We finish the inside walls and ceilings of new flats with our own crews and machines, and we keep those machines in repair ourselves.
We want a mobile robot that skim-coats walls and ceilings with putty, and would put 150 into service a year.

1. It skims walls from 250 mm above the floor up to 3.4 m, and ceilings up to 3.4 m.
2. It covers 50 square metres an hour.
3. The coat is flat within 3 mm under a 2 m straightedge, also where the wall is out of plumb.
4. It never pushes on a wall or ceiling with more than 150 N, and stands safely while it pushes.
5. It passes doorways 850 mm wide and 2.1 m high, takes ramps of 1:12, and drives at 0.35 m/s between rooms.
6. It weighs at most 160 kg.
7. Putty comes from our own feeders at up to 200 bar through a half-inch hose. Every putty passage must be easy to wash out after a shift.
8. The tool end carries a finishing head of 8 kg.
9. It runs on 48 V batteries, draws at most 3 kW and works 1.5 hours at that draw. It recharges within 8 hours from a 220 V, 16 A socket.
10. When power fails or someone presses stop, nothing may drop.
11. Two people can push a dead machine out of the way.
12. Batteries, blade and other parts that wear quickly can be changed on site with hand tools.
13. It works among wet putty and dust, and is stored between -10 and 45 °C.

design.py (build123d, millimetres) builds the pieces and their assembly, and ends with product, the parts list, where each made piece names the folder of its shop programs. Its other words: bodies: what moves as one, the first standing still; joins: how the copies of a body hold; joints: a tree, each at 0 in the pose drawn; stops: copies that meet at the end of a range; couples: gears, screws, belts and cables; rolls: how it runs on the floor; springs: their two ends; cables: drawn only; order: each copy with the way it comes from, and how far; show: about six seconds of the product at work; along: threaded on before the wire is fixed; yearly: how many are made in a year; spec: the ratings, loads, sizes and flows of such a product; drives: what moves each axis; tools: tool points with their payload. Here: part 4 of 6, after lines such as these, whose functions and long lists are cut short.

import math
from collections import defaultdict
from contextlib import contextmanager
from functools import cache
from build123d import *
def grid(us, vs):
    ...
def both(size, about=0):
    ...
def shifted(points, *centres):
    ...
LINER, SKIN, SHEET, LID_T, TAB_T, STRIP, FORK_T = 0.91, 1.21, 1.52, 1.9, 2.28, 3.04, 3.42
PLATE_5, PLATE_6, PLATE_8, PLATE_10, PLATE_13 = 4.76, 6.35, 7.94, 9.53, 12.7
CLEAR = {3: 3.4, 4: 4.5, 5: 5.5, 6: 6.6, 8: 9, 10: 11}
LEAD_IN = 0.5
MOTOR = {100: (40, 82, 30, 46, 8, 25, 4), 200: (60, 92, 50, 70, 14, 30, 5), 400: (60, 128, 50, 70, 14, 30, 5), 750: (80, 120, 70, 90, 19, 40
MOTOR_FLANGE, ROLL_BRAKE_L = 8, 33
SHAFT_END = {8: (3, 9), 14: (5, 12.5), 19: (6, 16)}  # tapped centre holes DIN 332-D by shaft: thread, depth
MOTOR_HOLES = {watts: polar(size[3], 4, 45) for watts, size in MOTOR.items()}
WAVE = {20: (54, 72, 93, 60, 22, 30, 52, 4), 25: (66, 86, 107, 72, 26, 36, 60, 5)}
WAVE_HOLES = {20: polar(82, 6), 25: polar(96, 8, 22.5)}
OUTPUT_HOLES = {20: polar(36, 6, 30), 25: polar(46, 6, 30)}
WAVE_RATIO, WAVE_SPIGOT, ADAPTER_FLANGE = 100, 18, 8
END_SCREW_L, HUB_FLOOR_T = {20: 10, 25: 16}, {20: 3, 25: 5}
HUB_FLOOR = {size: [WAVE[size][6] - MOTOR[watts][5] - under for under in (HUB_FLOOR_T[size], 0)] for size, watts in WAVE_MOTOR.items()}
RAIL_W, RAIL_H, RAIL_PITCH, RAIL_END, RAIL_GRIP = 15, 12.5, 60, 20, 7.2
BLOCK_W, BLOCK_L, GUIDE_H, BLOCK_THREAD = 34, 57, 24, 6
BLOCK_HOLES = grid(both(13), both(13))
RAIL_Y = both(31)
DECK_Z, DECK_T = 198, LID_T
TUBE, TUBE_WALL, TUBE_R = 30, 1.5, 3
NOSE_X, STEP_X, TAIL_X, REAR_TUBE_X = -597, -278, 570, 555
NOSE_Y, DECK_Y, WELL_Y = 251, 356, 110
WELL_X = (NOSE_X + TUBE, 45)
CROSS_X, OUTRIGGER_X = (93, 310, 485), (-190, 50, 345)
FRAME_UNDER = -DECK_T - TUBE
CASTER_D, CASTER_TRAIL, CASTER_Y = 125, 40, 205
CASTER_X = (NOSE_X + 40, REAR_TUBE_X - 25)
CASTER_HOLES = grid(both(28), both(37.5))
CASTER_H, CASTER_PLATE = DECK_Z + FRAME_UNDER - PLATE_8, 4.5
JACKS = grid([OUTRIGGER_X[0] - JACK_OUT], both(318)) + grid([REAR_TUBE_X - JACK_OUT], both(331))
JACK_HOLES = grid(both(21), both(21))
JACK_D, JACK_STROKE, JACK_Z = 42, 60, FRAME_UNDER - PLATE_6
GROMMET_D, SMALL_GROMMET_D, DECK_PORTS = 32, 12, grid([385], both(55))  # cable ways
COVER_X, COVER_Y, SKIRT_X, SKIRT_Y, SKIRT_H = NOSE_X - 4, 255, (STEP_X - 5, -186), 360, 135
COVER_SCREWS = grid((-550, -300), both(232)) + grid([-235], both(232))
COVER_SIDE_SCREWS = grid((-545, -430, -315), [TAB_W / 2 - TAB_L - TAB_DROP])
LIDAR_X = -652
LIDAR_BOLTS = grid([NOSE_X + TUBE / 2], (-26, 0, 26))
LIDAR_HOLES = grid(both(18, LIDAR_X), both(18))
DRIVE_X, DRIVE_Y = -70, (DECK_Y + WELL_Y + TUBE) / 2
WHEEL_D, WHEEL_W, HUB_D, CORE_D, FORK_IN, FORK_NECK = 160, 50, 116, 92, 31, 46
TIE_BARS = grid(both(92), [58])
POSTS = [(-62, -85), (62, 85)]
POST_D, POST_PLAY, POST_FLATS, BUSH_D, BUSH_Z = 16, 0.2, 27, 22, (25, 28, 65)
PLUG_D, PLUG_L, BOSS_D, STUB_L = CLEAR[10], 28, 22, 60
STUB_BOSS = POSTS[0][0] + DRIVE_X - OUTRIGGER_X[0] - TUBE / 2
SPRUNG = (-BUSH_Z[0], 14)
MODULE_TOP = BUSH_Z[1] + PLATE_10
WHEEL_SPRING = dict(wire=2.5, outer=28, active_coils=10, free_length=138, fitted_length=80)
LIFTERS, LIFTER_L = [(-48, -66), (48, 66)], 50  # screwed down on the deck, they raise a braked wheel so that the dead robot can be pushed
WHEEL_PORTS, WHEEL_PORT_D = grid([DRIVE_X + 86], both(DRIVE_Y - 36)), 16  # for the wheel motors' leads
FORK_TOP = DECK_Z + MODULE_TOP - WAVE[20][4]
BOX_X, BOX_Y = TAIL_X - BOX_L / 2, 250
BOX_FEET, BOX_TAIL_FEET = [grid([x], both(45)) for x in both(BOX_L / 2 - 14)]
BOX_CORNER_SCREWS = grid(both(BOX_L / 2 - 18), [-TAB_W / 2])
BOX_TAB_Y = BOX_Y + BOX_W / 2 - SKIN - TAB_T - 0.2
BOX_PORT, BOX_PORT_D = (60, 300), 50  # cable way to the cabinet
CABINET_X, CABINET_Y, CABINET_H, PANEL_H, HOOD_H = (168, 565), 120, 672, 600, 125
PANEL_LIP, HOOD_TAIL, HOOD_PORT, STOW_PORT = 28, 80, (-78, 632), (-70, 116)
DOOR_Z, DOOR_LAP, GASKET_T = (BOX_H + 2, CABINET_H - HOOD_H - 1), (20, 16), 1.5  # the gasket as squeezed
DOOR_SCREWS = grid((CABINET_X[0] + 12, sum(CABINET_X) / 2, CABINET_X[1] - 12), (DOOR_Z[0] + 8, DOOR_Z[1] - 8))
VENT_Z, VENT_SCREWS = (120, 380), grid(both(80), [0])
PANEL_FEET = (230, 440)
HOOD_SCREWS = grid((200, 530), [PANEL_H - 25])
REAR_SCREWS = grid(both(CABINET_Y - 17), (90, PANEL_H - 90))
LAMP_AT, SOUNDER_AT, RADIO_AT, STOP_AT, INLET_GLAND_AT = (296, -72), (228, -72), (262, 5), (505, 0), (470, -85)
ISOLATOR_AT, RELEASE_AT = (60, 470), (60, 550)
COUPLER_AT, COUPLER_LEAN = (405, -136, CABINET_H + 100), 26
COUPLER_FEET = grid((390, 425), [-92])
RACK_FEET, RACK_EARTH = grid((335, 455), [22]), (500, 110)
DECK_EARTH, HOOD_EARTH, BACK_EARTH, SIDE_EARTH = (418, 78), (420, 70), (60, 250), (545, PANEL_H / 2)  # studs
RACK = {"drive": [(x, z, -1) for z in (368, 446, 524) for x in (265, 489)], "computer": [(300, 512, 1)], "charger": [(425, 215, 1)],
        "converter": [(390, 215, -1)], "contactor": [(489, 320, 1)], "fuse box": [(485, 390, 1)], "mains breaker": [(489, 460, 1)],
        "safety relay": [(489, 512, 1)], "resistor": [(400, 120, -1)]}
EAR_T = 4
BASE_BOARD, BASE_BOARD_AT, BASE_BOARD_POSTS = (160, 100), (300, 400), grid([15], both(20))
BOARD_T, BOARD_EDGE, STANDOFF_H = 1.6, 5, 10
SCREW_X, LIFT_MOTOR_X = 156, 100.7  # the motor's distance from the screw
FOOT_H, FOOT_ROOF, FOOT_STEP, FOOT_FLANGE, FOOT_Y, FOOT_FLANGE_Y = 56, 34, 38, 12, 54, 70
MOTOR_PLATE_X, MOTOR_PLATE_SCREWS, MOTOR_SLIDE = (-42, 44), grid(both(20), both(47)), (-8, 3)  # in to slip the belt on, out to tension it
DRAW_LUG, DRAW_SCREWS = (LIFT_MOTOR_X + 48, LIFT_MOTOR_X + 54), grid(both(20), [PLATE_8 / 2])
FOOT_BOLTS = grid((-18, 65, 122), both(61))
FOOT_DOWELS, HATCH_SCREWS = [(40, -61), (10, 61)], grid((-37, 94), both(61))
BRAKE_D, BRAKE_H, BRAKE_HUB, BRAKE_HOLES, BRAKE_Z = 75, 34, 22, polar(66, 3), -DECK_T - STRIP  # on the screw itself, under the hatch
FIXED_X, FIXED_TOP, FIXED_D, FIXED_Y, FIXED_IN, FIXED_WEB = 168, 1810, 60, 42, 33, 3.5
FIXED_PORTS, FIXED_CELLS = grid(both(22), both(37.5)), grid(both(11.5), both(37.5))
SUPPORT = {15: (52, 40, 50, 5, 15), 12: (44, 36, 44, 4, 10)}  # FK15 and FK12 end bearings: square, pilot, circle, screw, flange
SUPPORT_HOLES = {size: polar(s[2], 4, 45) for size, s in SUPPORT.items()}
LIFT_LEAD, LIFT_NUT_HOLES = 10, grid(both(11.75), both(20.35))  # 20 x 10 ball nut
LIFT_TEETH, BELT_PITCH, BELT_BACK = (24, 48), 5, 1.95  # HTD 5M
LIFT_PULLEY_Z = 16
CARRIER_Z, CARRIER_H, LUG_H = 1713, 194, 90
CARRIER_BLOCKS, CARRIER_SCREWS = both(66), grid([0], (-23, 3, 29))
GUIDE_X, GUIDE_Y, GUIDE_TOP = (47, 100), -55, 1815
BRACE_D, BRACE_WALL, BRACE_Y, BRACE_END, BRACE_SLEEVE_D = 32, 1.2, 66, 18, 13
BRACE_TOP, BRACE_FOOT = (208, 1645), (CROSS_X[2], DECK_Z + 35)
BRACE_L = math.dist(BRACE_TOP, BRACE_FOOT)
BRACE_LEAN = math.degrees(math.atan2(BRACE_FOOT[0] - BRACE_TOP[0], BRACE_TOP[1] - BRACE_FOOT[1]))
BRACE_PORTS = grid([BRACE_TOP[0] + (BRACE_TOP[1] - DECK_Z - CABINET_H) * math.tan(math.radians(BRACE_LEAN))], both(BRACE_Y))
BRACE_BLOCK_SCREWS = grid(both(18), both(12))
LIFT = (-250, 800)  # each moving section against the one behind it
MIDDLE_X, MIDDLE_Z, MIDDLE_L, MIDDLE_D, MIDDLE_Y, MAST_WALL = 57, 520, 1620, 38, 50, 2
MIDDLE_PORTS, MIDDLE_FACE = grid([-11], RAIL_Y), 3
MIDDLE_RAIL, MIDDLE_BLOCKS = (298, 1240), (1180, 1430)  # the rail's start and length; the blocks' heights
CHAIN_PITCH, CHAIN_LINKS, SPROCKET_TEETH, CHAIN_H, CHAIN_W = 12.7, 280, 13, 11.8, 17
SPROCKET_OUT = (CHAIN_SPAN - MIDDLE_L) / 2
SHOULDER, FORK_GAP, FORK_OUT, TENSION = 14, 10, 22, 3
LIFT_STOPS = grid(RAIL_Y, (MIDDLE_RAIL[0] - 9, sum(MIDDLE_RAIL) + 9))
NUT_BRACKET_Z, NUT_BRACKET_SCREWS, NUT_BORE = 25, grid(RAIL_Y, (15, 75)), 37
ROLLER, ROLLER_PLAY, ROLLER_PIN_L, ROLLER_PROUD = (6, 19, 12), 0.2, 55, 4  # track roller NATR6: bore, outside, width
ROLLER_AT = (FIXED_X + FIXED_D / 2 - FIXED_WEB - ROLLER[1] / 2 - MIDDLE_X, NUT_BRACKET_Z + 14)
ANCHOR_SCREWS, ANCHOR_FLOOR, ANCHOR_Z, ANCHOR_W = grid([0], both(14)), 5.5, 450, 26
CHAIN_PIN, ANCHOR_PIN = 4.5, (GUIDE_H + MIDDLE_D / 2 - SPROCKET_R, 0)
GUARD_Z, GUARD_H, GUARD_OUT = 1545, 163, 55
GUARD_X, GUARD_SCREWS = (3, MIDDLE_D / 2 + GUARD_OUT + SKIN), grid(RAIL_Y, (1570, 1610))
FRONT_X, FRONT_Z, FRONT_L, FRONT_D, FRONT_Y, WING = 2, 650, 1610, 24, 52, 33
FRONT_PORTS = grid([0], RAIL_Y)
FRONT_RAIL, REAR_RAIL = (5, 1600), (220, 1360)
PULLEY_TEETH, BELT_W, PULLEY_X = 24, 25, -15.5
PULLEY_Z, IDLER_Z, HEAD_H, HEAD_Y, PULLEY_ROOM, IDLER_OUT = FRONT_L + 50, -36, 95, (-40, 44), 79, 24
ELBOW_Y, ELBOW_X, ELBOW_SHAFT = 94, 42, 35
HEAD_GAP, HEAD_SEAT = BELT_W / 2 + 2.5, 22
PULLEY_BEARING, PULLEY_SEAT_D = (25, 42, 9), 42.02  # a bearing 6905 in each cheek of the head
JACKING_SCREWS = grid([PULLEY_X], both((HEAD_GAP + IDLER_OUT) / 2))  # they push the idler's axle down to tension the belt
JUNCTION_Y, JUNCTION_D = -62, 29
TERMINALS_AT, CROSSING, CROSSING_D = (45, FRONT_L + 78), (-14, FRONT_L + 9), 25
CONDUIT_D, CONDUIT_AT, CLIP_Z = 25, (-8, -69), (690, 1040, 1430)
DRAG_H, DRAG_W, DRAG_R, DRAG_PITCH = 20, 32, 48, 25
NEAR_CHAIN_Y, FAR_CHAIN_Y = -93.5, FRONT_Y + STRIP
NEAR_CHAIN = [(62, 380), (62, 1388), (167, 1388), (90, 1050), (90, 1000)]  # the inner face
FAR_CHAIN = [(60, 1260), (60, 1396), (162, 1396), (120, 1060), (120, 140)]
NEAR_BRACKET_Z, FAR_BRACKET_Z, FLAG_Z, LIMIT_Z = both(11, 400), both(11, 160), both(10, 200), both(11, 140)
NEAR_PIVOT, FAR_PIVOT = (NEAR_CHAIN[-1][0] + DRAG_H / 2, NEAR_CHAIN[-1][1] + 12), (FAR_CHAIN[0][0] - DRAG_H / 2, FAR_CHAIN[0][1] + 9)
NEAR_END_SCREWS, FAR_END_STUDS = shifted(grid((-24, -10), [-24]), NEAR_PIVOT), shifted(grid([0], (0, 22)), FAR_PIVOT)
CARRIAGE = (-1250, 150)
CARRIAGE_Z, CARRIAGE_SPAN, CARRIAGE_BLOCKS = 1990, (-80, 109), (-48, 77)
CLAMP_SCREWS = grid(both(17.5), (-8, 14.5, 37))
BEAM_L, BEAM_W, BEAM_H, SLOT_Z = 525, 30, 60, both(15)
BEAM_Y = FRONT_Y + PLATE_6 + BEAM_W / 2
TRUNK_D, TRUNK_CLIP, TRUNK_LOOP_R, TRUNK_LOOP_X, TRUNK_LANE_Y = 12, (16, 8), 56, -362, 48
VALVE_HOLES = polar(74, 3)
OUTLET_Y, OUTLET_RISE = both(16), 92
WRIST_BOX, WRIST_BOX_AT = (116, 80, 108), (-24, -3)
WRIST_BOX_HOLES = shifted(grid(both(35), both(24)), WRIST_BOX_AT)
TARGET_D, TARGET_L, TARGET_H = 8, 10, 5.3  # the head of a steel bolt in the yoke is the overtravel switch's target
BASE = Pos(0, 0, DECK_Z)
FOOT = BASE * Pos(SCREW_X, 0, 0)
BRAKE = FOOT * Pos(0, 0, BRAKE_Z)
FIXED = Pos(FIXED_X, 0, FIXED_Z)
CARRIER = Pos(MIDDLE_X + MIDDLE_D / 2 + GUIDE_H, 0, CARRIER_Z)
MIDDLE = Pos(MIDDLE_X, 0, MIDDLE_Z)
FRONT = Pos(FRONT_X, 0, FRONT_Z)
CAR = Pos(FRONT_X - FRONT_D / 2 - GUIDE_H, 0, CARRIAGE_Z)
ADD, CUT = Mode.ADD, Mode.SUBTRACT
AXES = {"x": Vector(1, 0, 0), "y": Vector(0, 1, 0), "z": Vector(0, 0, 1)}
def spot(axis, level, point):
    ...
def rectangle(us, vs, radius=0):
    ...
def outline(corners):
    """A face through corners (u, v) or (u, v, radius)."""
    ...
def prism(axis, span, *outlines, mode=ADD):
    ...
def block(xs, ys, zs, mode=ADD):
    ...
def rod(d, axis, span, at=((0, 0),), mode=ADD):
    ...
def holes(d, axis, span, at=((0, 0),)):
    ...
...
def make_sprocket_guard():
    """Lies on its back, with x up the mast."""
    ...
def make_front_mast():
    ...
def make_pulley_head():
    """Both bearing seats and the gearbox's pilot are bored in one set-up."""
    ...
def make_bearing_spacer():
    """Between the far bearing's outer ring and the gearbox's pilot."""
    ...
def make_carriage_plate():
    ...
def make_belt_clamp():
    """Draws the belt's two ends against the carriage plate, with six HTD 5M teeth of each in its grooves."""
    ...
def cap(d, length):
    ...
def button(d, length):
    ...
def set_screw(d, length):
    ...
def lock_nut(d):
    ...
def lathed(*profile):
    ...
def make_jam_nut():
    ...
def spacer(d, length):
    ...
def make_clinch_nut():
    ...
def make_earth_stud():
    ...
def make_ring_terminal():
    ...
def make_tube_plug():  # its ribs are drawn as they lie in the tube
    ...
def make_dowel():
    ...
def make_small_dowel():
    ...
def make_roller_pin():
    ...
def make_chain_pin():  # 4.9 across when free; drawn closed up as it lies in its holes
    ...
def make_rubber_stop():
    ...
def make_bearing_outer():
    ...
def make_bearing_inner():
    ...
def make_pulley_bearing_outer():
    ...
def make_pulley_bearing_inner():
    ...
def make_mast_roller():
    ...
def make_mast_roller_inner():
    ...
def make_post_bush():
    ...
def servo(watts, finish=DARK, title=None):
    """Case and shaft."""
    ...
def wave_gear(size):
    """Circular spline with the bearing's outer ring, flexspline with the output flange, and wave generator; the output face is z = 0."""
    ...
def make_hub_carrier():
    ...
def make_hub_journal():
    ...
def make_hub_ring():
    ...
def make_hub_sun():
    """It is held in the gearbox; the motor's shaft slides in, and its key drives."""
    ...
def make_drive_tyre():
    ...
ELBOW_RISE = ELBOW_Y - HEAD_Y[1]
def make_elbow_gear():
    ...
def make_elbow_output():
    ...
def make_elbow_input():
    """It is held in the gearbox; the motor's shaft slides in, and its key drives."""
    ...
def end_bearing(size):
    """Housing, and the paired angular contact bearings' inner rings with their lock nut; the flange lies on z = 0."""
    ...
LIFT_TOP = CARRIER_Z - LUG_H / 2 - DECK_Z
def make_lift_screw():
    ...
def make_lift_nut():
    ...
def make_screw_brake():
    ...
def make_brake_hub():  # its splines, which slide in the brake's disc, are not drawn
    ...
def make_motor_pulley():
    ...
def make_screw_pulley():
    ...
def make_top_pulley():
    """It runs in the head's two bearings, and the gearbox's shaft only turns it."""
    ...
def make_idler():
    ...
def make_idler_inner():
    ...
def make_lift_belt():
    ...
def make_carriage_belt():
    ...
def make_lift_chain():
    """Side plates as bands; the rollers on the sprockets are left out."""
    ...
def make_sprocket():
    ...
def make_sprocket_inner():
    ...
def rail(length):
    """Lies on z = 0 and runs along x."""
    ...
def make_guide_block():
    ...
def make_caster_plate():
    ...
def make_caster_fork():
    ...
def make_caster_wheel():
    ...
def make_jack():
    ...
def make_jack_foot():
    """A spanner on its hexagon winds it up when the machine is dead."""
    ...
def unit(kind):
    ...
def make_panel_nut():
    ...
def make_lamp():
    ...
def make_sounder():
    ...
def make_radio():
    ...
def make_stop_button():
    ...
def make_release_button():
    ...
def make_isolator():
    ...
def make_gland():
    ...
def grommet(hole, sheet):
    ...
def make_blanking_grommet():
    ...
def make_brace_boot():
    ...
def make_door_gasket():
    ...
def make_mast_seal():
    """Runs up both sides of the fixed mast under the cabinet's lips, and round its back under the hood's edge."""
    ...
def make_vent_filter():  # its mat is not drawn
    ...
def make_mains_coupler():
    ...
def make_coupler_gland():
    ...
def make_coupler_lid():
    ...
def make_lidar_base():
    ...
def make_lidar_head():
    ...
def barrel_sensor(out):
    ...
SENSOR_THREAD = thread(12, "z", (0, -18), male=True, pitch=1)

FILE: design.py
@bought("magnetic distance sensor M12 x 1, 24 V, 5 to 40 mm", "nickel", 25, SENSOR_THREAD)
def make_float_switch():
    return barrel_sensor(20)


@bought("inductive safety sensor M12 x 1, 24 V, 4 mm, two outputs that open when metal nears", "nickel", 30, SENSOR_THREAD)
def make_overtravel_switch():  # the target bolt trips it 2.5 before the float's stop
    return barrel_sensor(28 - TARGET_H)


@bought("P-clip for 25 mm conduit", DARK, 8, material="PA6")
def make_conduit_clip():
    with BuildPart() as clip:
        rod(CONDUIT_D + 7, "z", (8, 26), [CONDUIT_AT])
        block((CONDUIT_AT[0] - 4, 8), (-FRONT_Y - 3, -FRONT_Y), (-6, 26))
        holes(CONDUIT_D + 1, "z", (8, 26), [CONDUIT_AT])
        holes(CLEAR[4], "y", (-FRONT_Y - 3, -FRONT_Y))
    return clip.part


@bought("P-clip for 12 mm cable", DARK, material="PA6")
def make_trunk_clip():
    with BuildPart() as clip:
        rod(TRUNK_D + 3.6, "x", both(6), [TRUNK_CLIP])
        block(both(6), (-6, TRUNK_CLIP[0]), (0, 2))
        holes(TRUNK_D + 0.2, "x", both(6), [TRUNK_CLIP])
        holes(CLEAR[4], "z", (0, 2))
    return clip.part


def drag_chain(path, y):
    """A seam and a cross bar to each link, and a closed back."""
    side, lid = 3, 2
    inner = [path[0], (*path[1], DRAG_R), (*path[2], DRAG_R - 8), (*path[3], 120), path[4]]
    rim = outline(folds(inner, DRAG_H, DRAG_R)).outer_wire()
    run, bars, seams = sum(e.length for e in rim.order_edges()[1:2 * len(path) - 2]), [], []
    for k in range(int(run / DRAG_PITCH)):
        s = DRAG_H + (k + 0.5) * DRAG_PITCH
        here, along = rim.position_at(s, PositionMode.LENGTH), rim.tangent_at(s, PositionMode.LENGTH)
        left = Vector(-along.Y, along.X)
        for shapes, corners in ((bars, rectangle(both(6), (0.5, 2.5))), (seams, rectangle((8, 9.2), (-3, DRAG_H + 3)))):
            shapes.append([tuple(here + along * a + left * b)[:2] for a, b, _ in corners])
    with BuildPart() as chain:
        prism("y", (y, y + DRAG_W), folds(inner, DRAG_H, DRAG_R))
        prism("y", (y + side, y + DRAG_W - side), folds(inner, DRAG_H - lid, DRAG_R), mode=CUT)
        prism("y", (y + side, y + DRAG_W - side), *bars)
        for span in ((y, y + 1), (y + DRAG_W - 1, y + DRAG_W)):
            prism("y", span, *seams[1:-2], mode=CUT)
    return chain.part


NEAR_CHAIN_BACK, FAR_CHAIN_END = NEAR_CHAIN[0][0] - DRAG_H, grid([FAR_CHAIN[-1][0] + DRAG_H / 2], FAR_BRACKET_Z)
NEAR_CHAIN_END = grid([NEAR_CHAIN_Y + DRAG_W / 2], NEAR_BRACKET_Z)
# Their least radius is 38: the loop closes to 76 between the legs when the mast is stowed. Their leads are rated for 4 diameters, like the trunk cable
NEAR_DRAG, FAR_DRAG = "drag chain 15 x 26, R 38, with pivoting end bracket", "drag chain 15 x 26, R 38, with pivoting end bracket, long"


@bought(NEAR_DRAG, "white plastic", 480, thread(4, "x", (NEAR_CHAIN_BACK, NEAR_CHAIN_BACK + 2), NEAR_CHAIN_END), "PA6")
def make_near_drag_chain():
    with BuildPart() as chain:
        add(drag_chain(NEAR_CHAIN, NEAR_CHAIN_Y))
        holes(4, "x", both(3, NEAR_CHAIN_BACK), NEAR_CHAIN_END)
    return chain.part


@bought(FAR_DRAG, "#d5e0dc plastic", 500, material="PA6")
def make_far_drag_chain():
    with BuildPart() as chain:
        add(drag_chain(FAR_CHAIN, FAR_CHAIN_Y))
        holes(CLEAR[4], "y", both(4, FAR_CHAIN_Y), FAR_CHAIN_END)
        holes(8, "y", both(4, FAR_CHAIN_Y + DRAG_W), FAR_CHAIN_END)
    return chain.part


@bought(NEAR_DRAG, ZINC, 12)
def make_near_chain_end():
    """Screwed to the chain guide."""
    (x, z), face = NEAR_PIVOT, GUIDE_Y - STRIP
    with BuildPart() as end:
        prism("y", (face - SKIN, face), rectangle((x - 31, x + 10), (z - 31, z + 10), 4))
        rod(16, "y", (NEAR_CHAIN_Y + DRAG_W + 0.05, face), [NEAR_PIVOT])
        holes(CLEAR[4], "y", (face - SKIN, face), NEAR_END_SCREWS)
    return end.part


FAR_END_Y = BEAM_Y + BEAM_W / 2


@bought(FAR_DRAG, ZINC, 12, thread(4, "y", (FAR_END_Y, FAR_END_Y + 10), FAR_END_STUDS, male=True))
def make_far_chain_end():
    """Its studs go through the carriage's bracket."""
    x, z = FAR_PIVOT
    with BuildPart() as end:
        prism("y", (FAR_CHAIN_Y + DRAG_W + 0.05, FAR_END_Y), rectangle(both(DRAG_H / 2, x), (z - 9, FAR_END_STUDS[1][1] + 9), 4))
        rod(4, "y", (FAR_END_Y, FAR_END_Y + 10), FAR_END_STUDS)
    return end.part


@bought("die-cast junction box 116 x 80 x 108 with terminal strip", "#a4a6aa paint", 380, thread(4, "z", (0, 8), shifted(WRIST_BOX_HOLES, (-WRIST_BOX_AT[0], -WRIST_BOX_AT[1]))))
def make_wrist_box():
    length, width, height = WRIST_BOX
    with BuildPart() as box:
        prism("z", (0, height), rectangle(both(length / 2), both(width / 2), 4))
        rod(22, "x", both(length / 2 + 12), [(0, 40)])
        rod(26, "y", (-width / 2 - 4, 0), [(length / 2 - 20, height - 34)])
        holes(4, "z", (0, 8), shifted(WRIST_BOX_HOLES, (-WRIST_BOX_AT[0], -WRIST_BOX_AT[1])))
    return box.part


VALVE = "putty needle valve 25 MPa, carbide seat, with spring-closing 24 V 20 W actuator, pressure transmitter and half-inch hose swivel"


@bought(VALVE, BARE, 900)
def make_putty_valve():
    """z runs forward, as on the wrist ring."""
    with BuildPart() as valve:
        turned((0, 4), (29.9, 4, LEAD_IN), (29.9, 0), (88, 0, 1), (88, -12, 2), (58, -12), (58, -62, 2), (44, -64), (44, -84), (54, -84, 1), (54, -140, 2), (0, -140))
        rod(24, "x", (0, 58), [(0, -36)])  # inlet
        rod(18, "y", (0, OUTLET_RISE), [(0, -36)])  # outlet with its tee
        rod(20, "x", both(26), [(OUTLET_RISE, -36)])
        rod(13, "z", (-36, -10), grid(OUTLET_Y, [OUTLET_RISE]))
        holes(CLEAR[5], "z", (-12, 0), [(-y, z) for y, z in VALVE_HOLES])
    return valve.part


@bought(VALVE, DARK, 350)
def make_valve_actuator():
    return lathed((0, -140), (52, -140), (52, -205, 4), (0, -205))


SWIVEL_AT, SWIVEL_WAY, SWIVEL_L = (58, 0, -36), Vector(0.35, 0.2, -1).normalized(), 104


@bought(VALVE, BARE, 150)
def make_hose_swivel():
    x, y, z = SWIVEL_AT
    with BuildPart() as swivel:
        rod(28, "x", (x, x + 26), [(y, z)])
        with Locations(Plane((x + 14, y, z), z_dir=SWIVEL_WAY)):
            for d, length in ((16, SWIVEL_L), (22, 40)):
                Cylinder(d / 2, length, align=(Align.CENTER, Align.CENTER, Align.MIN))
    return swivel.part


# ---------------------------------------------------------------- assembly, step by step
# Screws without a lock nut go in with medium thread locker.

PLACES, BODIES, JOINS, JOINTS, COUPLES, DRIVES, STOPS, SPRINGS, ORDER = defaultdict(list), defaultdict(list), [], [], [], [], [], [], []
BODIES["base"], SOCKETS, EARTHS = [], {}, {}
BENCH = [[]]  # the steps of the robot, and of each module that is being built aside
TURN = {"+z": Rot(0, 0, 0), "-z": Rot(180, 0, 0), "+y": Rot(-90, 0, 0), "-y": Rot(90, 0, 0), "+x": Rot(0, 90, 0), "-x": Rot(0, -90, 0)}
FORWARD = Plane((0, 0, 0), x_dir=(0, -1, 0), z_dir=(-1, 0, 0)).location
WORLD, SIDES, SIGN = Pos(0, 0, 0), {"near": -1, "far": 1}, {"-": -1, "+": 1}


def point(frame, *xyz):
    return [round(v, 3) for v in (frame * Pos(*xyz or (0, 0, 0))).position]


def toward(frame, way):
    return [round(v, 6) for v in Plane(frame * TURN[way]).z_dir]


def at(frame, way, level, points):
    """Places on a face, with their z along way."""
    return [frame * Pos(*spot(way[1], level, p)) * TURN[way] for p in points]


def copies(piece, body, *places):
    names = [f"{piece.title}-{len(PLACES[piece]) + k + 1}" for k in range(len(places))]
    PLACES[piece] += places
    BODIES[body] += names
    return names


def step(frame, way, *sets, travel=80):
    """travel is a distance toward way, or the straight moves from the place outward."""
    route = {"path": travel} if isinstance(travel, list) else {"from": toward(frame, way), "travel": travel}
    BENCH[-1].append({"put": [name for names in sets for name in names], **route})


def fit(piece, body, frame, way, *places, travel=80):
    """Puts copies in from way; without places, one copy at the frame itself."""
    names = copies(piece, body, *places or [frame])
    step(frame, way, names, travel=travel)
    return names


def fasten(screw, body, frame, way, seat, points, travel=None):
    length = int(screw.title.rpartition("x")[2]) if "screw" in screw.title else 16
    return fit(screw, body, frame, way, *at(frame, way, seat, points), travel=travel or length + 4)


def join(kind, firsts, seconds):
    JOINS.extend([a, b, kind] for a, b in (zip(firsts, seconds) if len(firsts) == len(seconds) else grid(firsts, seconds)))


def clinch(sheet, body, frame, way, face, points):
    join("press", fasten(make_clinch_nut, body, frame, way, face, points, 6), sheet)


def dowel(piece, body, frame, way, face, proud, points, pin=make_small_dowel):
    """Presses pins, 20 long, in from way."""
    level = face + SIGN[way[0]] * (proud - 20)
    join("press", fasten(pin, body, frame, way, level, points, 24), piece)


def line_hole(sheet, hole, thick, body, frame, way, face, points):
    join("snap", fasten(grommet(hole, thick), body, frame, way, face, points, 8), sheet)


def bolt(size, length, body, frame, way, seats, points):
    """Cap screws from way, and lock nuts behind."""
    fasten(cap(size, length), body, frame, way, seats[0], points)
    fasten(lock_nut(size), body, frame, {"+": "-", "-": "+"}[way[0]] + way[1], seats[1], points)


def earth(name, sheet, thick, frame):
    """A stud with its lead's terminal; frame lies on the sheet's outer face, with z inward and x along the lead."""
    join("press", fit(make_earth_stud, "base", frame, "-z", travel=14), sheet)
    fit(make_ring_terminal, "base", frame * Pos(0, 0, thick), "+z", travel=14)
    fasten(lock_nut(4), "base", frame, "+z", thick + 0.8, [(0, 0)])
    EARTHS[name] = frame * Pos(15, 0, thick + 2.5) * TURN["+x"]


def lock_pulley(body, frame, shaft, length):
    fasten(set_screw(4, length), body, frame, "-x", -shaft / 2 - length, [(0, 0)], 50)


def wind(piece, body, place):
    names = copies(piece, body, place)
    BENCH[-1].append({"put": names, "in_place": "wound"})
    return names


@contextmanager
def module(name, frame, way, travel=150):
    BENCH.append([])
    yield
    ORDER.append({"group": name, "steps": BENCH.pop()})
    step(frame, way, ["@" + name], travel=travel)


def joint(name, kind, on, moves, frame, way, span=None, **more):
    JOINTS.append({"name": name, "type": kind, "on": on, "moves": moves, "at": point(frame), "axis": toward(frame, way), **({"range": list(span)} if span else {}), **more})


def couple(follows, drive, ratio, follower, driver, **more):
    COUPLES.append({"follows": follows, "drive": drive, **({"ratio": ratio} if ratio else {}), "between": [follower[0], driver[0]], **more})

def drive(name, motor, rated, peak, speed, brake):
    DRIVES.append({"joint": name, "by": motor, "rated": rated, "peak": peak, "speed": speed, "brake": brake})


def mount_motor(watts, body, rotor, frame, hub, grip, motor=None, longer=0):
    """Slides a servo's shaft into its hub and screws its flange down; frame is the flange's face."""
    case, shaft = [copies(piece, owner, frame) for piece, owner in zip(motor or servo(watts), (body, rotor))]
    step(frame, "+z", case, shaft, travel=MOTOR[watts][5] + 10)
    fasten(cap(MOTOR[watts][6], grip), body, frame, "+z", MOTOR_FLANGE, MOTOR_HOLES[watts], MOTOR[watts][1] + longer + grip)
    if hub:
        join("press", shaft, hub)  # the key drives, and the bought hub's own screw holds it on
    SOCKETS[rotor] = body, frame * Pos(MOTOR[watts][0] / 2 + 10, 0, MOTOR[watts][1] + longer - 37) * TURN["+x"]
    return case + shaft


def wave_unit(name, size, watts, housed, driven, frame, angle=0, **other_motor):
    """The strain wave gear of a joint with its adapter and motor; housed is the link that carries them, angle the output's pose."""
    places = (frame, frame * Rot(0, 0, angle), frame)
    housing, output, generator = map(copies, wave_gear(size), (housed, driven, name + " rotor"), places)
    step(frame, "+z", housing, output)
    with module(name + " motor", frame, "+z", 40):  # the greased wave generator is eased into the flexspline as it is slowly turned
        fit({20: make_small_adapter, 25: make_large_adapter}[size], housed, frame, "+z", travel=30)
        motor = mount_motor(watts, housed, name + " rotor", frame * Pos(0, 0, WAVE[size][6]), None, 16, **other_motor)
        step(frame, "-z", generator, travel=30)
        fasten(cap(SHAFT_END[MOTOR[watts][4]][0], END_SCREW_L[size]), name + " rotor", frame, "-z", HUB_FLOOR[size][0], [(0, 0)])
    joint(name + " rotor", "hinge", housed, name + " rotor", frame, "+z")
    return motor, generator, output


def guides(frame, way, seat, run, start, length, ys, stations, rail_body, block_body, grip=14):
    """Two rails with two blocks each, on a face that looks toward way; they run along run."""
    for y in ys:
        origin = lambda s: {"z": (seat, y, s), "x": (s, y, seat)}[run]
        lying = lambda s: frame * Plane(origin(s), x_dir=AXES[run], z_dir=Plane(TURN[way]).z_dir).location
        fit(rail(length), rail_body, frame, way, lying(start), travel=40)
        fasten(cap(4, grip), rail_body, lying(0), "+z", RAIL_GRIP, grid(rail_holes(start, length), [0]))
        fit(make_guide_block, block_body, frame, "+" + run, *map(lying, stations), travel=round(start + length - stations[0] + BLOCK_L))


def build_frame():
    level = BASE * Pos(0, 0, -DECK_T - TUBE / 2)
    deck = fit(make_deck, "base", BASE, "+z")
    clinch(deck, "base", BASE, "-z", -DECK_T, COVER_SCREWS + shifted(BOX_TAIL_FEET, *grid([BOX_X], both(BOX_Y))))
    rails = fit(make_frame_rail, "base", BASE, "-z", *[level * Pos((WELL_X[0] + REAR_TUBE_X - TUBE / 2) / 2, y, 0) * Rot(0, 0, 90) for y in both(WELL_Y + TUBE / 2)])
    ends = fit(make_front_tube, "base", BASE, "-z", level * Pos(NOSE_X + TUBE / 2, 0, 0)) + fit(make_rear_tube, "base", BASE, "-z", level * Pos(REAR_TUBE_X, 0, 0))
    crosses = fit(make_cross_tube, "base", BASE, "-z", *[level * Pos(x, 0, 0) for x in CROSS_X])
    outriggers = fit(make_outrigger, "base", BASE, "-z", *[level * Pos(x, y, 0) for x, y in grid(OUTRIGGER_X, both(DRIVE_Y))])
    join("weld", rails + ends + crosses + outriggers, deck)
    for tube in ends + crosses:
        join("weld", [tube], rails)
    join("weld", outriggers, rails * len(OUTRIGGER_X))
    for k, ((x, y), way) in enumerate(zip(POSTS, (1, -1))):
        posts = shifted([(x, y)], *grid([DRIVE_X], both(DRIVE_Y)))
        stubs = fit(make_post_stub, "base", BASE, "-z", *[level * Pos(u - way * (STUB_BOSS - STUB_L / 2), v, 0) * Rot(0, 0, -90 * way) for u, v in posts])
        join("weld", stubs, outriggers[2 * k:2 * k + 2])
        join("weld", stubs, deck)
        join("weld", fit(make_post_boss, "base", BASE, "-z", *at(BASE, "+z", FRAME_UNDER, posts)), stubs)
    jack_pads = fit(make_jack_pad, "base", BASE, "-z", *at(BASE, "+z", JACK_Z, JACKS))
    join("weld", jack_pads, outriggers[:2] + ends[1:] * 2)
    casters = grid(CASTER_X, both(CASTER_Y))
    pads = fit(make_caster_pad, "base", BASE, "-z", *[Pos(x, y, CASTER_H) * Rot(0, 0, 180 * (y < 0)) for x, y in casters])
    join("weld", pads, rails * 2)
    join("weld", pads, [end for end in ends for _ in SIDES])
    join("weld", fit(make_brace_lug, "base", BASE, "+z", *[BASE * Pos(BRACE_FOOT[0], y, 0) for y in both(BRACE_Y - BRACE_D / 2 - PLATE_8 / 2)]), deck)
    for way in SIDES.values():
        outside = "+y" if way > 0 else "-y"
        for edge, screws, turns in ((NOSE_Y, COVER_SIDE_SCREWS, [-90 * way] * 3), (BOX_TAB_Y, shifted(BOX_CORNER_SCREWS, (BOX_X, 0)), (0, 180))):
            for place, turn in zip(at(BASE, outside, way * edge, screws), turns):
                with module(f"cover tab {len(PLACES[make_cover_tab]) + 1}", BASE, outside, 40):
                    tab = fit(make_cover_tab, "base", place * Rot(0, 0, turn), "+z")
                    clinch(tab, "base", place, "-z", 0, [(0, 0)])
                join("weld", tab, deck)
    for k, (x, y) in enumerate(casters, 1):
        floor, axle = Pos(x, y, 0), Pos(x, y - CASTER_TRAIL, CASTER_D / 2)
        fork, wheel = f"caster {k}", f"caster wheel {k}"
        step(BASE, "-z", copies(make_caster_plate, "base", floor), copies(make_caster_fork, fork, floor), copies(make_caster_wheel, wheel, axle * TURN["+x"]))
        fasten(cap(8, 12), "base", floor, "-z", CASTER_H - CASTER_PLATE, CASTER_HOLES, CASTER_H)
        joint(fork, "hinge", "base", fork, floor * Pos(0, 0, CASTER_H - 10), "+z")
        joint(wheel, "hinge", fork, wheel, axle, "+x")
    for k, (x, y) in enumerate(JACKS, 1):
        seat, name = BASE * Pos(x, y, JACK_Z), f"jack {k}"
        parts = copies(make_jack, "base", seat) + copies(make_jack_foot, name, seat)
        step(BASE, "-z", parts)
        fasten(cap(5, 16), "base", seat, "-z", -10, JACK_HOLES, 130)
        joint(name, "slide", "base", name, seat * Pos(0, 0, -84), "-z", (0, JACK_STROKE))
        drive(name, parts, 1000, 1500, 8, True)  # it has no brake: its lead screw locks itself
    earth("deck", deck, DECK_T, BASE * Pos(*DECK_EARTH, -DECK_T))
    line_hole(deck, GROMMET_D, DECK_T, "base", BASE, "+z", 0, DECK_PORTS)
    line_hole(deck, WHEEL_PORT_D, DECK_T, "base", BASE, "+z", 0, WHEEL_PORTS)
    return deck


def build_drive(side, deck):
    y, sprung, fork, wheel = SIDES[side] * DRIVE_Y, f"{side} module", f"{side} steering", f"{side} wheel"
    here, floor = BASE * Pos(DRIVE_X, y, 0), Pos(DRIVE_X, y, 0)
    gear, axle = floor * Pos(0, 0, FORK_TOP), floor * Pos(0, 0, WHEEL_D / 2) * TURN["+x"]
    with module(sprung, here, "+z"):
        plate = fit(make_module_plate, sprung, here * Pos(0, 0, BUSH_Z[1]), "+z")
        bushes = fit(make_post_bush, sprung, here, "-z", *at(here, "+z", 0, POSTS))
        join("press", bushes, plate)
        motor, generator, output = wave_unit(fork, 20, 100, sprung, fork, gear)
        fasten(cap(4, 25), sprung, gear, "+z", WAVE[20][5] + ADAPTER_FLANGE, WAVE_HOLES[20])
        fasten(make_jam_nut, sprung, here, "+z", MODULE_TOP, LIFTERS)
        fasten(cap(6, LIFTER_L), sprung, here, "+z", BUSH_Z[1] - 1 + LIFTER_L, LIFTERS)
    springs = fit(make_wheel_spring, "base", here, "+z", *at(here, "+z", MODULE_TOP, POSTS))
    posts = fit(make_guide_post, "base", here, "+z", *at(here, "+z", 0, POSTS), travel=170)
    fasten(lock_nut(10), "base", here, "-z", FRAME_UNDER, POSTS)
    for spring, post in zip(springs, POSTS):
        SPRINGS.append({"copy": spring, "from": [sprung, point(here, *post, MODULE_TOP)], "to": ["base", point(here, *post, MODULE_TOP + WHEEL_SPRING["fitted_length"])]})
    with module(f"{side} fork", floor, "-z"):
        crown = fit(make_fork_crown, fork, gear, "+z")
        join("weld", fit(make_fork_cheek, fork, floor, "-z", *[floor * Pos(x, 0, 0) for x in both(FORK_IN + STRIP / 2)]), crown)
    fasten(cap(6, 12), fork, gear, "-z", -FORK_T, OUTPUT_HOLES[20])
    with module(wheel, floor, "-z"):
        ring, sun = copies(make_hub_ring, wheel, axle), copies(make_hub_sun, wheel + " rotor", axle * Rot(0, 0, 180))
        step(axle, "+z", copies(make_hub_carrier, fork, axle), copies(make_hub_journal, fork, axle * TURN["-z"]), ring, sun, copies(make_drive_tyre, wheel, axle))
    fasten(cap(5, 12), fork, axle, "-z", -FORK_IN - STRIP, MOTOR_HOLES[400])
    wheel_motor = mount_motor(400, fork, wheel + " rotor", axle * Pos(0, 0, FORK_IN + STRIP) * Rot(0, 0, 180), None, 20)
    fit(make_tie_bar, fork, floor, "-z", *at(floor, "+x", -FORK_IN, TIE_BARS), travel=40)
    for way, seat in zip(("-x", "+x"), both(FORK_IN + STRIP)):
        fasten(button(6, 12), fork, floor, way, seat, TIE_BARS)
    joint(f"{side} suspension", "slide", "base", sprung, here * Pos(*POSTS[0], MODULE_TOP), "+z", SPRUNG)
    STOPS.extend({"joint": f"{side} suspension", "at": end, "between": [bushes[0], other[0]]} for end, other in zip(SPRUNG, (deck, posts)))
    joint(fork, "hinge", sprung, fork, gear, "+z", (-60, 120) if side == "near" else (-120, 60))
    joint(wheel, "hinge", fork, wheel, axle, "+z")
    joint(wheel + " rotor", "hinge", fork, wheel + " rotor", axle, "+z")
    couple(fork + " rotor", fork, -WAVE_RATIO, generator, output, unit=True)
    couple(wheel + " rotor", wheel, -40, sun, ring, unit=True)
    drive(fork, motor, 21, 62, 90, False)
    drive(wheel, wheel_motor, 45, 90, 290, True)  # the controller allows over 150 mm/s only while stow switch and carriage limit switch are both made


def build_nose():
    with module("nose", BASE, "+z"):
        cover = fit(make_nose_cover, "base", BASE, "+z")
        skirts = [BASE * Pos(SKIRT_X[0], way * SKIRT_Y, -SKIRT_H / 2) * Rot(180 * (way > 0), 0, 0) for way in SIDES.values()]
        join("weld", fit(make_corner_skirt, "base", BASE, "-z", *skirts, travel=150), cover)
    fasten(button(4, 6), "base", BASE, "+z", SHEET, COVER_SCREWS)
    for way, seat in zip(("-y", "+y"), both(COVER_Y)):
        fasten(button(4, 8), "base", BASE, way, seat, COVER_SIDE_SCREWS)
    fit(spacer(4, TUBE), "base", BASE, "-z", *at(BASE, "+z", FRAME_UNDER, LIDAR_BOLTS), travel=40)
    bracket = BASE * Pos(0, 0, FRAME_UNDER - STRIP)
    with module("lidar", BASE, "-x", 40):
        clinch(fit(make_lidar_bracket, "base", bracket, "-z"), "base", bracket, "-z", 0, LIDAR_BOLTS)
        step(BASE, "+z", *[copies(piece, "base", bracket * Pos(LIDAR_X, 0, STRIP)) for piece in (make_lidar_base, make_lidar_head)])
        fasten(button(4, 10), "base", bracket, "-z", 0, LIDAR_HOLES)
    fasten(button(4, 40), "base", BASE, "+z", SHEET, LIDAR_BOLTS)


def build_fixed_mast():
    bearing, plate = FOOT * Pos(0, 0, FOOT_H), FOOT * Pos(LIFT_MOTOR_X, 0, FOOT_STEP)
    motor_face, keyed = plate * Pos(0, 0, PLATE_8), Rot(0, 0, -90)
    with module("fixed mast", BASE, "+z"):
        foot = fit(make_mast_foot, "base", FOOT, "+z")
        join("press", fit(make_dowel, "base", FOOT, "-z", *at(FOOT, "+z", -5.5, FOOT_DOWELS), travel=20), foot)
        inner = copies(end_bearing(15)[1], "lift screw", bearing)
        step(FOOT, "+z", copies(end_bearing(15)[0], "base", bearing), inner)
        fasten(cap(5, 25), "base", bearing, "+z", SUPPORT[15][4], SUPPORT_HOLES[15])
        screw, nut = copies(make_lift_screw, "lift screw", FOOT * keyed), copies(make_lift_nut, "middle mast", Pos(SCREW_X, 0, MIDDLE_Z + NUT_BRACKET_Z))
        step(FOOT, "+z", screw, nut, travel=110)
        top = [copies(piece, owner, FOOT * Pos(0, 0, LIFT_TOP)) for piece, owner in ((make_bearing_outer, "base"), (make_bearing_inner, "lift screw"))]
        step(FOOT, "+z", *top, travel=20)  # an anvil backs the screw's lower end
        join("press", top[1], screw)
        mast = fit(make_fixed_mast, "base", FIXED, "+x")
        fasten(cap(6, 40), "base", FOOT, "-z", FOOT_ROOF, shifted(FIXED_PORTS, (FIXED_X - SCREW_X, 0)), 75)
        join("glue", fit(make_mast_seal, "base", BASE, "+x"), mast)
        pulleys = [FOOT * Pos(x, 0, LIFT_PULLEY_Z) * keyed for x in (0, LIFT_MOTOR_X)]
        large = fit(make_screw_pulley, "lift screw", pulleys[0], "-z", travel=60)
        lock_pulley("lift screw", pulleys[0], 12, 20)
        with module("lift motor", FOOT, "+z"):
            fit(make_motor_plate, "base", plate, "+z")
            motor = mount_motor(750, "base", "lift rotor", motor_face * keyed, None, 16)
            small = fit(make_motor_pulley, "lift rotor", pulleys[1], "-z", travel=40)
            lock_pulley("lift rotor", pulleys[1], MOTOR[750][4], 6)
        belt = wind(make_lift_belt, "base", FOOT)  # over the flanges with the motor slid in, which gives 16 mm of slack
        fasten(cap(4, 16), "base", FOOT * Pos(0, 0, FOOT_STEP), "+x", DRAW_LUG[1], DRAW_SCREWS)
        fasten(cap(5, 18), "base", plate, "+z", PLATE_8, MOTOR_PLATE_SCREWS)
        join("press", inner, screw)  # and drawn up by the unit's lock nut
    bolt(8, 25, "base", FOOT, "+z", (FOOT_FLANGE, -DECK_T), FOOT_BOLTS)
    with module("belt hatch", FOOT, "-z"):
        clinch(fit(make_belt_hatch, "base", FOOT * Pos(0, 0, -DECK_T), "-z"), "base", FOOT, "+z", -DECK_T, BRAKE_HOLES)
    fasten(button(4, 14), "base", FOOT, "-z", BRAKE_Z, HATCH_SCREWS)
    join("press", fit(make_brake_hub, "lift screw", BRAKE * keyed, "-z", travel=40), screw)
    joint("lift", "slide", "base", "middle mast", CARRIER * Pos(-12, RAIL_Y[0], 0), "+z", LIFT)
    joint("lift screw", "hinge", "base", "lift screw", bearing, "+z")
    joint("lift rotor", "hinge", "base", "lift rotor", motor_face, "+z")
    couple("lift screw", "lift", -360 / LIFT_LEAD, screw, nut, unit=True)
    couple("lift rotor", "lift screw", None, small, large, belt=belt[0])
    drive("lift", motor, 2600, 7000, 100, True)  # while the blade faces up, the controller holds the joint rise of lift and carriage to 20 mm/s
    return mast


def mount_board(board, size, body, frame):
    fit(spacer(3, STANDOFF_H), body, frame, "+z", *at(frame, "+z", 0, board_holes(size)), travel=20)
    fit(board, body, frame * Pos(0, 0, STANDOFF_H), "+z", travel=20)
    fasten(cap(3, 16), body, frame, "+z", STANDOFF_H + BOARD_T, board_holes(size))


def mount_unit(kind, body, frame):
    fit(unit(kind), body, frame, "+z", travel=20)
    fasten(cap(4, 8), body, frame, "+z", EAR_T, ears(kind))


def mount_stem(piece, body, frame, sheet):
    fit(piece, body, frame, "+z", travel=25)
    fasten(make_panel_nut, body, frame, "-z", -sheet, [(0, 0)], 22)


def on_rack(x, z, side):
    return BASE * Pos(x, side * PLATE_5 / 2, z) * TURN["+y" if side > 0 else "-y"]


COUPLER_PLACE = BASE * Pos(*COUPLER_AT) * Rot(0, COUPLER_LEAN, 0)
ROOF = BASE * Pos(0, 0, CABINET_H)


def build_cabinet():
    with module("electronics", BASE, "+z"):
        fit(make_electronics_rack, "base", BASE, "+z")
        for kind, places in RACK.items():
            for place in places:
                mount_unit(kind, "base", on_rack(*place))
        mount_board(make_base_board, BASE_BOARD, "base", on_rack(*BASE_BOARD_AT, 1))
        stud = on_rack(*RACK_EARTH, 1)
        fit(make_ring_terminal, "base", stud, "+z", travel=14)
        fasten(cap(4, 6), "base", stud, "+z", 0.8, [(0, 0)])
        EARTHS["rack"] = stud * Pos(15, 0, 2.5) * TURN["+x"]
    bolt(5, 14, "base", BASE, "+z", (PLATE_5, -DECK_T), RACK_FEET)
    panels = []
    for side, way in SIDES.items():
        outside, inside = ("-y", "+y")[::-way]
        with module(f"{side} cabinet side", BASE, outside):
            panel = fit(make_far_cabinet_side if way > 0 else make_cabinet_side, "base", BASE, outside, BASE * Pos(0, way * CABINET_Y, PANEL_H / 2) * TURN[inside])
            clinch(panel, "base", BASE, "+z", SKIN, grid(PANEL_FEET, [way * (CABINET_Y - 17)]))
            clinch(panel, "base", BASE, "-x", CABINET_X[1] - SKIN, [p for p in REAR_SCREWS if p[0] * way > 0])
            clinch(panel, "base", BASE, inside, way * (CABINET_Y - SKIN), HOOD_SCREWS + DOOR_SCREWS)
            join("glue", fit(make_door_gasket, "base", BASE * Pos(0, way * (CABINET_Y + 1), 0), outside), panel)
            if way < 0:
                line_hole(panel, SMALL_GROMMET_D, SKIN, "base", BASE, "-x", CABINET_X[0], [STOW_PORT])
            line_hole(panel, BOX_PORT_D, SKIN, "base", BASE * Pos(BOX_X, 0, 0), outside, way * CABINET_Y, [BOX_PORT])
            earth(side, panel, SKIN, at(BASE, inside, way * CABINET_Y, [SIDE_EARTH])[0] * Rot(0, 0, 180))
        panels += panel
    fasten(button(4, 8), "base", BASE, "-z", -DECK_T, grid(PANEL_FEET, both(CABINET_Y - 17)))
    back, vent_screws = BASE * Pos(CABINET_X[1], 0, 0), shifted(VENT_SCREWS, *grid([0], VENT_Z))
    with module("cabinet back", BASE, "+x"):
        sheet = fit(make_cabinet_back, "base", back, "+x")
        earth("back", sheet, SKIN, at(back, "-x", SKIN, [BACK_EARTH])[0])
        clinch(sheet, "base", back, "-x", 0, vent_screws)
        fit(make_vent_filter, "base", back, "+x", *[back * Pos(SKIN, 0, z) for z in VENT_Z])
        fasten(button(4, 8), "base", back, "+x", SKIN + 3, vent_screws)
        for piece, place in ((make_isolator, ISOLATOR_AT), (make_release_button, RELEASE_AT)):
            mount_stem(piece, "base", at(back, "+x", SKIN, [place])[0], SKIN)
    fasten(button(4, 6), "base", back, "+x", SKIN, REAR_SCREWS)
    with module("cabinet hood", BASE, "+z", 1100):
        hood = fit(make_cabinet_hood, "base", ROOF, "+z", ROOF * TURN["-z"])
        join("weld", fit(make_splash_lip, "base", ROOF, "+z", *[ROOF * Pos(CABINET_X[0] + 3, y, 0) for y in both(CABINET_Y - 37)]), hood)
        line_hole(hood, GROMMET_D, SKIN, "base", BASE, "-x", CABINET_X[0] - SKIN - 0.5, [HOOD_PORT])
        earth("hood", hood, SKIN, at(ROOF, "-z", 0, [HOOD_EARTH])[0])
        join("glue", fasten(make_brace_boot, "base", ROOF, "+z", 0, BRACE_PORTS), hood)
        for piece, place in ((make_lamp, LAMP_AT), (make_sounder, SOUNDER_AT), (make_radio, RADIO_AT), (make_stop_button, STOP_AT), (make_gland, INLET_GLAND_AT)):
            mount_stem(piece, "base", ROOF * Pos(*place, 0), SKIN)
        with module("mains coupler", ROOF, "+z"):
            clinch(fit(make_coupler_bracket, "base", ROOF, "+z"), "base", ROOF, "+z", STRIP, COUPLER_FEET)
            step(ROOF, "-y", *[copies(piece, "base", COUPLER_PLACE) for piece in (make_mains_coupler, make_coupler_gland, make_coupler_lid)])
            fasten(button(4, 10), "base", ROOF, "+y", COUPLER_AT[1] + 25 + STRIP, coupler_screws())
        fasten(button(4, 8), "base", ROOF, "-z", -SKIN, COUPLER_FEET)
    for way, seat in zip(("-y", "+y"), both(CABINET_Y + SKIN)):
        fasten(button(4, 6), "base", BASE, way, seat, HOOD_SCREWS)
    for way, sign in zip(("-y", "+y"), SIDES.values()):
        fit(make_cabinet_door, "base", BASE * Pos(0, sign * (CABINET_Y + GASKET_T + SKIN / 2), 0), way)
        fasten(button(4, 8), "base", BASE, way, sign * (CABINET_Y + GASKET_T + SKIN), DOOR_SCREWS)
    return panels


def build_braces(panels):
    top = Pos(BRACE_TOP[0], 0, BRACE_TOP[1])
    fit(make_brace_block, "base", top, "+x")
    fasten(button(6, 16), "base", top, "-x", FIXED_X + FIXED_D / 2 - FIXED_WEB - BRACE_TOP[0], BRACE_BLOCK_SCREWS, 60)
    for (side, sign), way, panel in zip(SIDES.items(), ("-y", "+y"), panels):
        foot = Pos(BRACE_FOOT[0], sign * BRACE_Y, BRACE_FOOT[1]) * Rot(0, -BRACE_LEAN, 0)
        with module(f"{side} brace", foot, "+z", 720):
            tube = fit(make_brace, "base", foot, "+z")
            join("weld", fit(make_brace_sleeve, "base", foot, "+y", *at(foot, "+y", -BRACE_D / 2, grid([0], (0, BRACE_L))), travel=40), tube)
            join("press", fasten(make_tube_plug, "base", foot, "+z", BRACE_L + BRACE_END, [(0, 0)]), tube)
        fasten(cap(8, 50), "base", WORLD, way, sign * (BRACE_Y + BRACE_D / 2), [BRACE_TOP])
        fasten(cap(8, 40), "base", WORLD, way, sign * (BRACE_Y + BRACE_D / 2), [BRACE_FOOT])
        join("snap", fasten(make_blanking_grommet, "base", WORLD, way, sign * CABINET_Y, [BRACE_FOOT], 8), [panel])


def mount_axle(wheel, inner, body, spinner, frame, out, way):
    """An idler on an M10 screw through both cheeks of its fork; frame is its middle, with z along the axle."""
    names = copies(wheel, spinner, frame)
    step(WORLD, way, names, copies(inner, body, frame))
    fasten(cap(10, 60), body, frame, "+z", out, [(0, 0)])
    fasten(lock_nut(10), body, frame, "-z", -out, [(0, 0)], 20)
    joint(spinner, "hinge", body, spinner, frame, "+z")
    return names

def build_front_mast():
    body, half = "front mast", FRONT_D / 2
    fit(make_front_mast, body, FRONT, "+z")
    guides(FRONT, "-x", -half, "z", *FRONT_RAIL, RAIL_Y, [CARRIAGE_Z - FRONT_Z + z for z in CARRIAGE_BLOCKS], body, "carriage")
    guides(FRONT, "+x", half, "z", *REAR_RAIL, RAIL_Y, [MIDDLE_Z - FRONT_Z + z for z in MIDDLE_BLOCKS], body, "middle mast")
    anchor = fit(make_chain_anchor, body, FRONT * Pos(half, 0, ANCHOR_Z), "+x")
    fasten(cap(5, 12), body, FRONT * Pos(half, 0, ANCHOR_Z), "+x", ANCHOR_FLOOR, ANCHOR_SCREWS)
    with module("idler fork", FRONT, "-z"):
        fork = fit(make_idler_fork, body, FRONT, "-z", FRONT * TURN["-z"])
        fasten(set_screw(5, 16), body, FRONT, "+z", IDLER_Z + 5 + 16, JACKING_SCREWS, 40)
    fasten(cap(6, 30), body, FRONT, "-z", -SHOULDER, FRONT_PORTS)
    idler = mount_axle(make_idler, make_idler_inner, body, "idler", FRONT * Pos(PULLEY_X, 0, IDLER_Z) * TURN["+y"], IDLER_OUT, "-x")
    head = fit(make_pulley_head, body, FRONT * Pos(0, 0, FRONT_L), "+z")
    fasten(cap(6, 40), body, FRONT, "+z", FRONT_L + HEAD_SEAT, FRONT_PORTS, 120)
    stops = grid([-half - GUIDE_H - PLATE_13 / 2], both(30))
    join("glue", fit(make_rubber_stop, body, FRONT, "-z", *at(FRONT, "+z", FRONT_L, stops), travel=10), head)
    join("glue", fit(make_rubber_stop, body, FRONT, "+z", *at(FRONT, "-z", 0, stops), travel=10), fork)
    gear = FRONT * Pos(PULLEY_X, HEAD_Y[1], PULLEY_Z) * TURN["+y"]
    motor_face = gear * Pos(ELBOW_X, 0, ELBOW_RISE) * TURN["+x"] * Rot(0, 0, 90)
    middle = gear * Pos(0, 0, -HEAD_Y[1])
    with module("top pulley", gear, "+z", 80):
        pulley = fit(make_top_pulley, "top pulley", middle, "+z")
        for way in ("+z", "-z"):
            seat = middle * TURN[way] * Pos(0, 0, HEAD_GAP)
            inner = copies(make_pulley_bearing_inner, "top pulley", seat)
            step(seat, "+z", copies(make_pulley_bearing_outer, body, seat), inner, travel=30)
            join("press", inner, pulley)
    fit(make_bearing_spacer, body, middle * Pos(0, 0, HEAD_GAP + PULLEY_BEARING[2]), "+z", travel=30)
    output, sun = copies(make_elbow_output, "top pulley", gear), copies(make_elbow_input, "carriage rotor", motor_face)
    step(gear, "+z", copies(make_elbow_gear, body, gear), output, sun)
    join("press", output, pulley)  # the key drives
    fasten(cap(5, 90), body, gear, "-z", HEAD_Y[0] - HEAD_Y[1], MOTOR_HOLES[400])
    motor = mount_motor(400, body, "carriage rotor", motor_face, None, 16)
    with module("carriage plate", CAR, "-x"):
        fit(make_carriage_plate, "carriage", CAR, "-x")
        clamp = fit(make_belt_clamp, "carriage", CAR, "+x")
        fasten(cap(4, 25), "carriage", CAR, "-x", -PLATE_13, CLAMP_SCREWS)
    fasten(cap(4, 18), "carriage", CAR, "-x", -PLATE_13, shifted(BLOCK_HOLES, *grid(RAIL_Y, CARRIAGE_BLOCKS)))
    belt = wind(make_carriage_belt, body, FRONT)
    joint("carriage", "slide", body, "carriage", CAR * Pos(12, RAIL_Y[0], 0), "+z", CARRIAGE)
    joint("top pulley", "hinge", body, "top pulley", gear, "+z")
    joint("carriage rotor", "hinge", body, "carriage rotor", motor_face, "+z")
    couple("top pulley", "carriage", 360 / (PULLEY_TEETH * BELT_PITCH), pulley, clamp, belt=belt[0])
    couple("idler", "top pulley", None, idler, pulley, belt=belt[0])
    couple("carriage rotor", "top pulley", 20, sun, output, unit=True)
    drive("carriage", motor, 700, 1100, 300, True)  # what the belt's teeth bear; the drive limits the current to it, and to 500 N for the last 100 mm up a wall
    return anchor


def build_nut_bracket(track):
    body, axle = "middle mast", at(MIDDLE, "+y", 0, [ROLLER_AT])[0]
    bracket = fit(make_nut_bracket, body, MIDDLE, "+x")
    for side, way in zip(SIDES, ("-z", "+z")):
        name = f"{side} mast roller"
        roller = copies(make_mast_roller, name, axle * TURN[way])
        step(MIDDLE, "+x", roller, copies(make_mast_roller_inner, body, axle * TURN[way]), travel=30)
        joint(name, "hinge", body, name, axle * TURN[way] * Pos(0, 0, ROLLER[2] / 2), way)
        couple(name, "lift", None, roller, track, friction=True)
    join("press", fasten(make_roller_pin, body, axle, "+z", -ROLLER_PIN_L / 2, [(0, 0)], 70), bracket)


def build_moving_mast(track):
    body, half = "middle mast", MIDDLE_D / 2
    with module("moving mast", WORLD, "+z", 1300):
        fit(make_middle_mast, body, MIDDLE, "+z")
        with module("front mast", WORLD, "-x"):
            front_anchor = build_front_mast()
        fasten(cap(4, 8), body, MIDDLE, "+x", MIDDLE_FACE - half, shifted(BLOCK_HOLES, *grid(RAIL_Y, MIDDLE_BLOCKS)), 50)
        sprockets = []
        for name, end in (("upper sprocket", MIDDLE * Pos(0, 0, MIDDLE_L)), ("lower sprocket", MIDDLE * TURN["-z"])):
            fit(make_sprocket_fork, body, end, "+z")
            fasten(cap(6, 30), body, end, "+z", SHOULDER, MIDDLE_PORTS)
            sprockets.append(mount_axle(make_sprocket, make_sprocket_inner, body, name, Pos(*point(end, 0, 0, SPROCKET_OUT)) * TURN["+y"], FORK_OUT, "+x"))
        chain = wind(make_lift_chain, body, MIDDLE * Pos(0, 0, -SPROCKET_OUT))
        rear_anchor = fit(make_fixed_anchor, "base", CARRIER, "+x", CARRIER * Rot(0, 0, 180))
        front_pin, rear_pin = [fasten(make_chain_pin, owner, frame, "+y", -ANCHOR_W / 2, [ANCHOR_PIN], 80)
                               for owner, frame in (("front mast", FRONT * Pos(FRONT_D / 2, 0, ANCHOR_Z)), ("base", CARRIER * Rot(0, 0, 180)))]
        join("press", front_pin + rear_pin, front_anchor + rear_anchor)
        guides(MIDDLE, "+x", half, "z", *MIDDLE_RAIL, RAIL_Y, [CARRIER_Z - MIDDLE_Z + z for z in CARRIER_BLOCKS], body, "base")
        fit(spacer(6, 10), body, MIDDLE, "+x", *at(MIDDLE, "+x", half, LIFT_STOPS), travel=15)  # end stops, 3 past the stroke
        fasten(cap(6, 18), body, MIDDLE, "+x", half + 10, LIFT_STOPS)
        with module("nut bracket", MIDDLE, "+x"):
            build_nut_bracket(track)
        fasten(cap(6, 35), body, MIDDLE, "+x", half + 24, NUT_BRACKET_SCREWS)
        fit(make_block_carrier, "base", CARRIER, "+x", travel=150)
        fasten(cap(4, 18), "base", CARRIER, "+x", PLATE_13, shifted(BLOCK_HOLES, *grid(RAIL_Y, CARRIER_BLOCKS)))
        fasten(cap(5, 22), "base", CARRIER, "+x", PLATE_13, ANCHOR_SCREWS, 95)
        fit(spacer(4, GUARD_OUT), body, MIDDLE, "+x", *at(MIDDLE, "+x", half, GUARD_SCREWS), travel=15)
        fit(make_sprocket_guard, body, MIDDLE, "+x", MIDDLE * Pos(GUARD_X[1], 0, GUARD_Z) * TURN["-x"])
        fasten(cap(4, 65), body, MIDDLE, "+x", GUARD_X[1], GUARD_SCREWS)
    # The brake goes on with the mast still on the hoist
    fit(make_screw_brake, "base", BRAKE, "-z", travel=40)
    fasten(cap(4, 40), "base", BRAKE, "-z", -BRAKE_H, BRAKE_HOLES)
    # The nut floats in its bracket, and is drawn tight last, with the mast low and leaning on its rollers
    fasten(cap(6, 25), body, Pos(SCREW_X, 0, MIDDLE_Z + NUT_BRACKET_Z), "-z", -10, LIFT_NUT_HOLES, [[0, 0, -140], [-300, 0, 0]])
    for way, seat in zip(("-y", "+y"), both(FIXED_Y)):
        fasten(cap(8, 20), "base", Pos(FIXED_X, 0, CARRIER_Z), way, seat, CARRIER_SCREWS)
    joint("upper lift", "slide", body, "front mast", MIDDLE * Pos(-half - 12, RAIL_Y[0], MIDDLE_BLOCKS[0]), "+z", LIFT)
    turn = 360 / (SPROCKET_TEETH * CHAIN_PITCH)
    couple("upper sprocket", "lift", turn, sprockets[0], rear_pin, belt=chain[0])
    couple("lower sprocket", "upper sprocket", None, sprockets[1], sprockets[0], belt=chain[0])
    couple("upper lift", "lift", 1, front_pin, rear_pin, belt=chain[0])


TERMINALS = at(FRONT, "-y", JUNCTION_Y - STRIP, [TERMINALS_AT])[0]
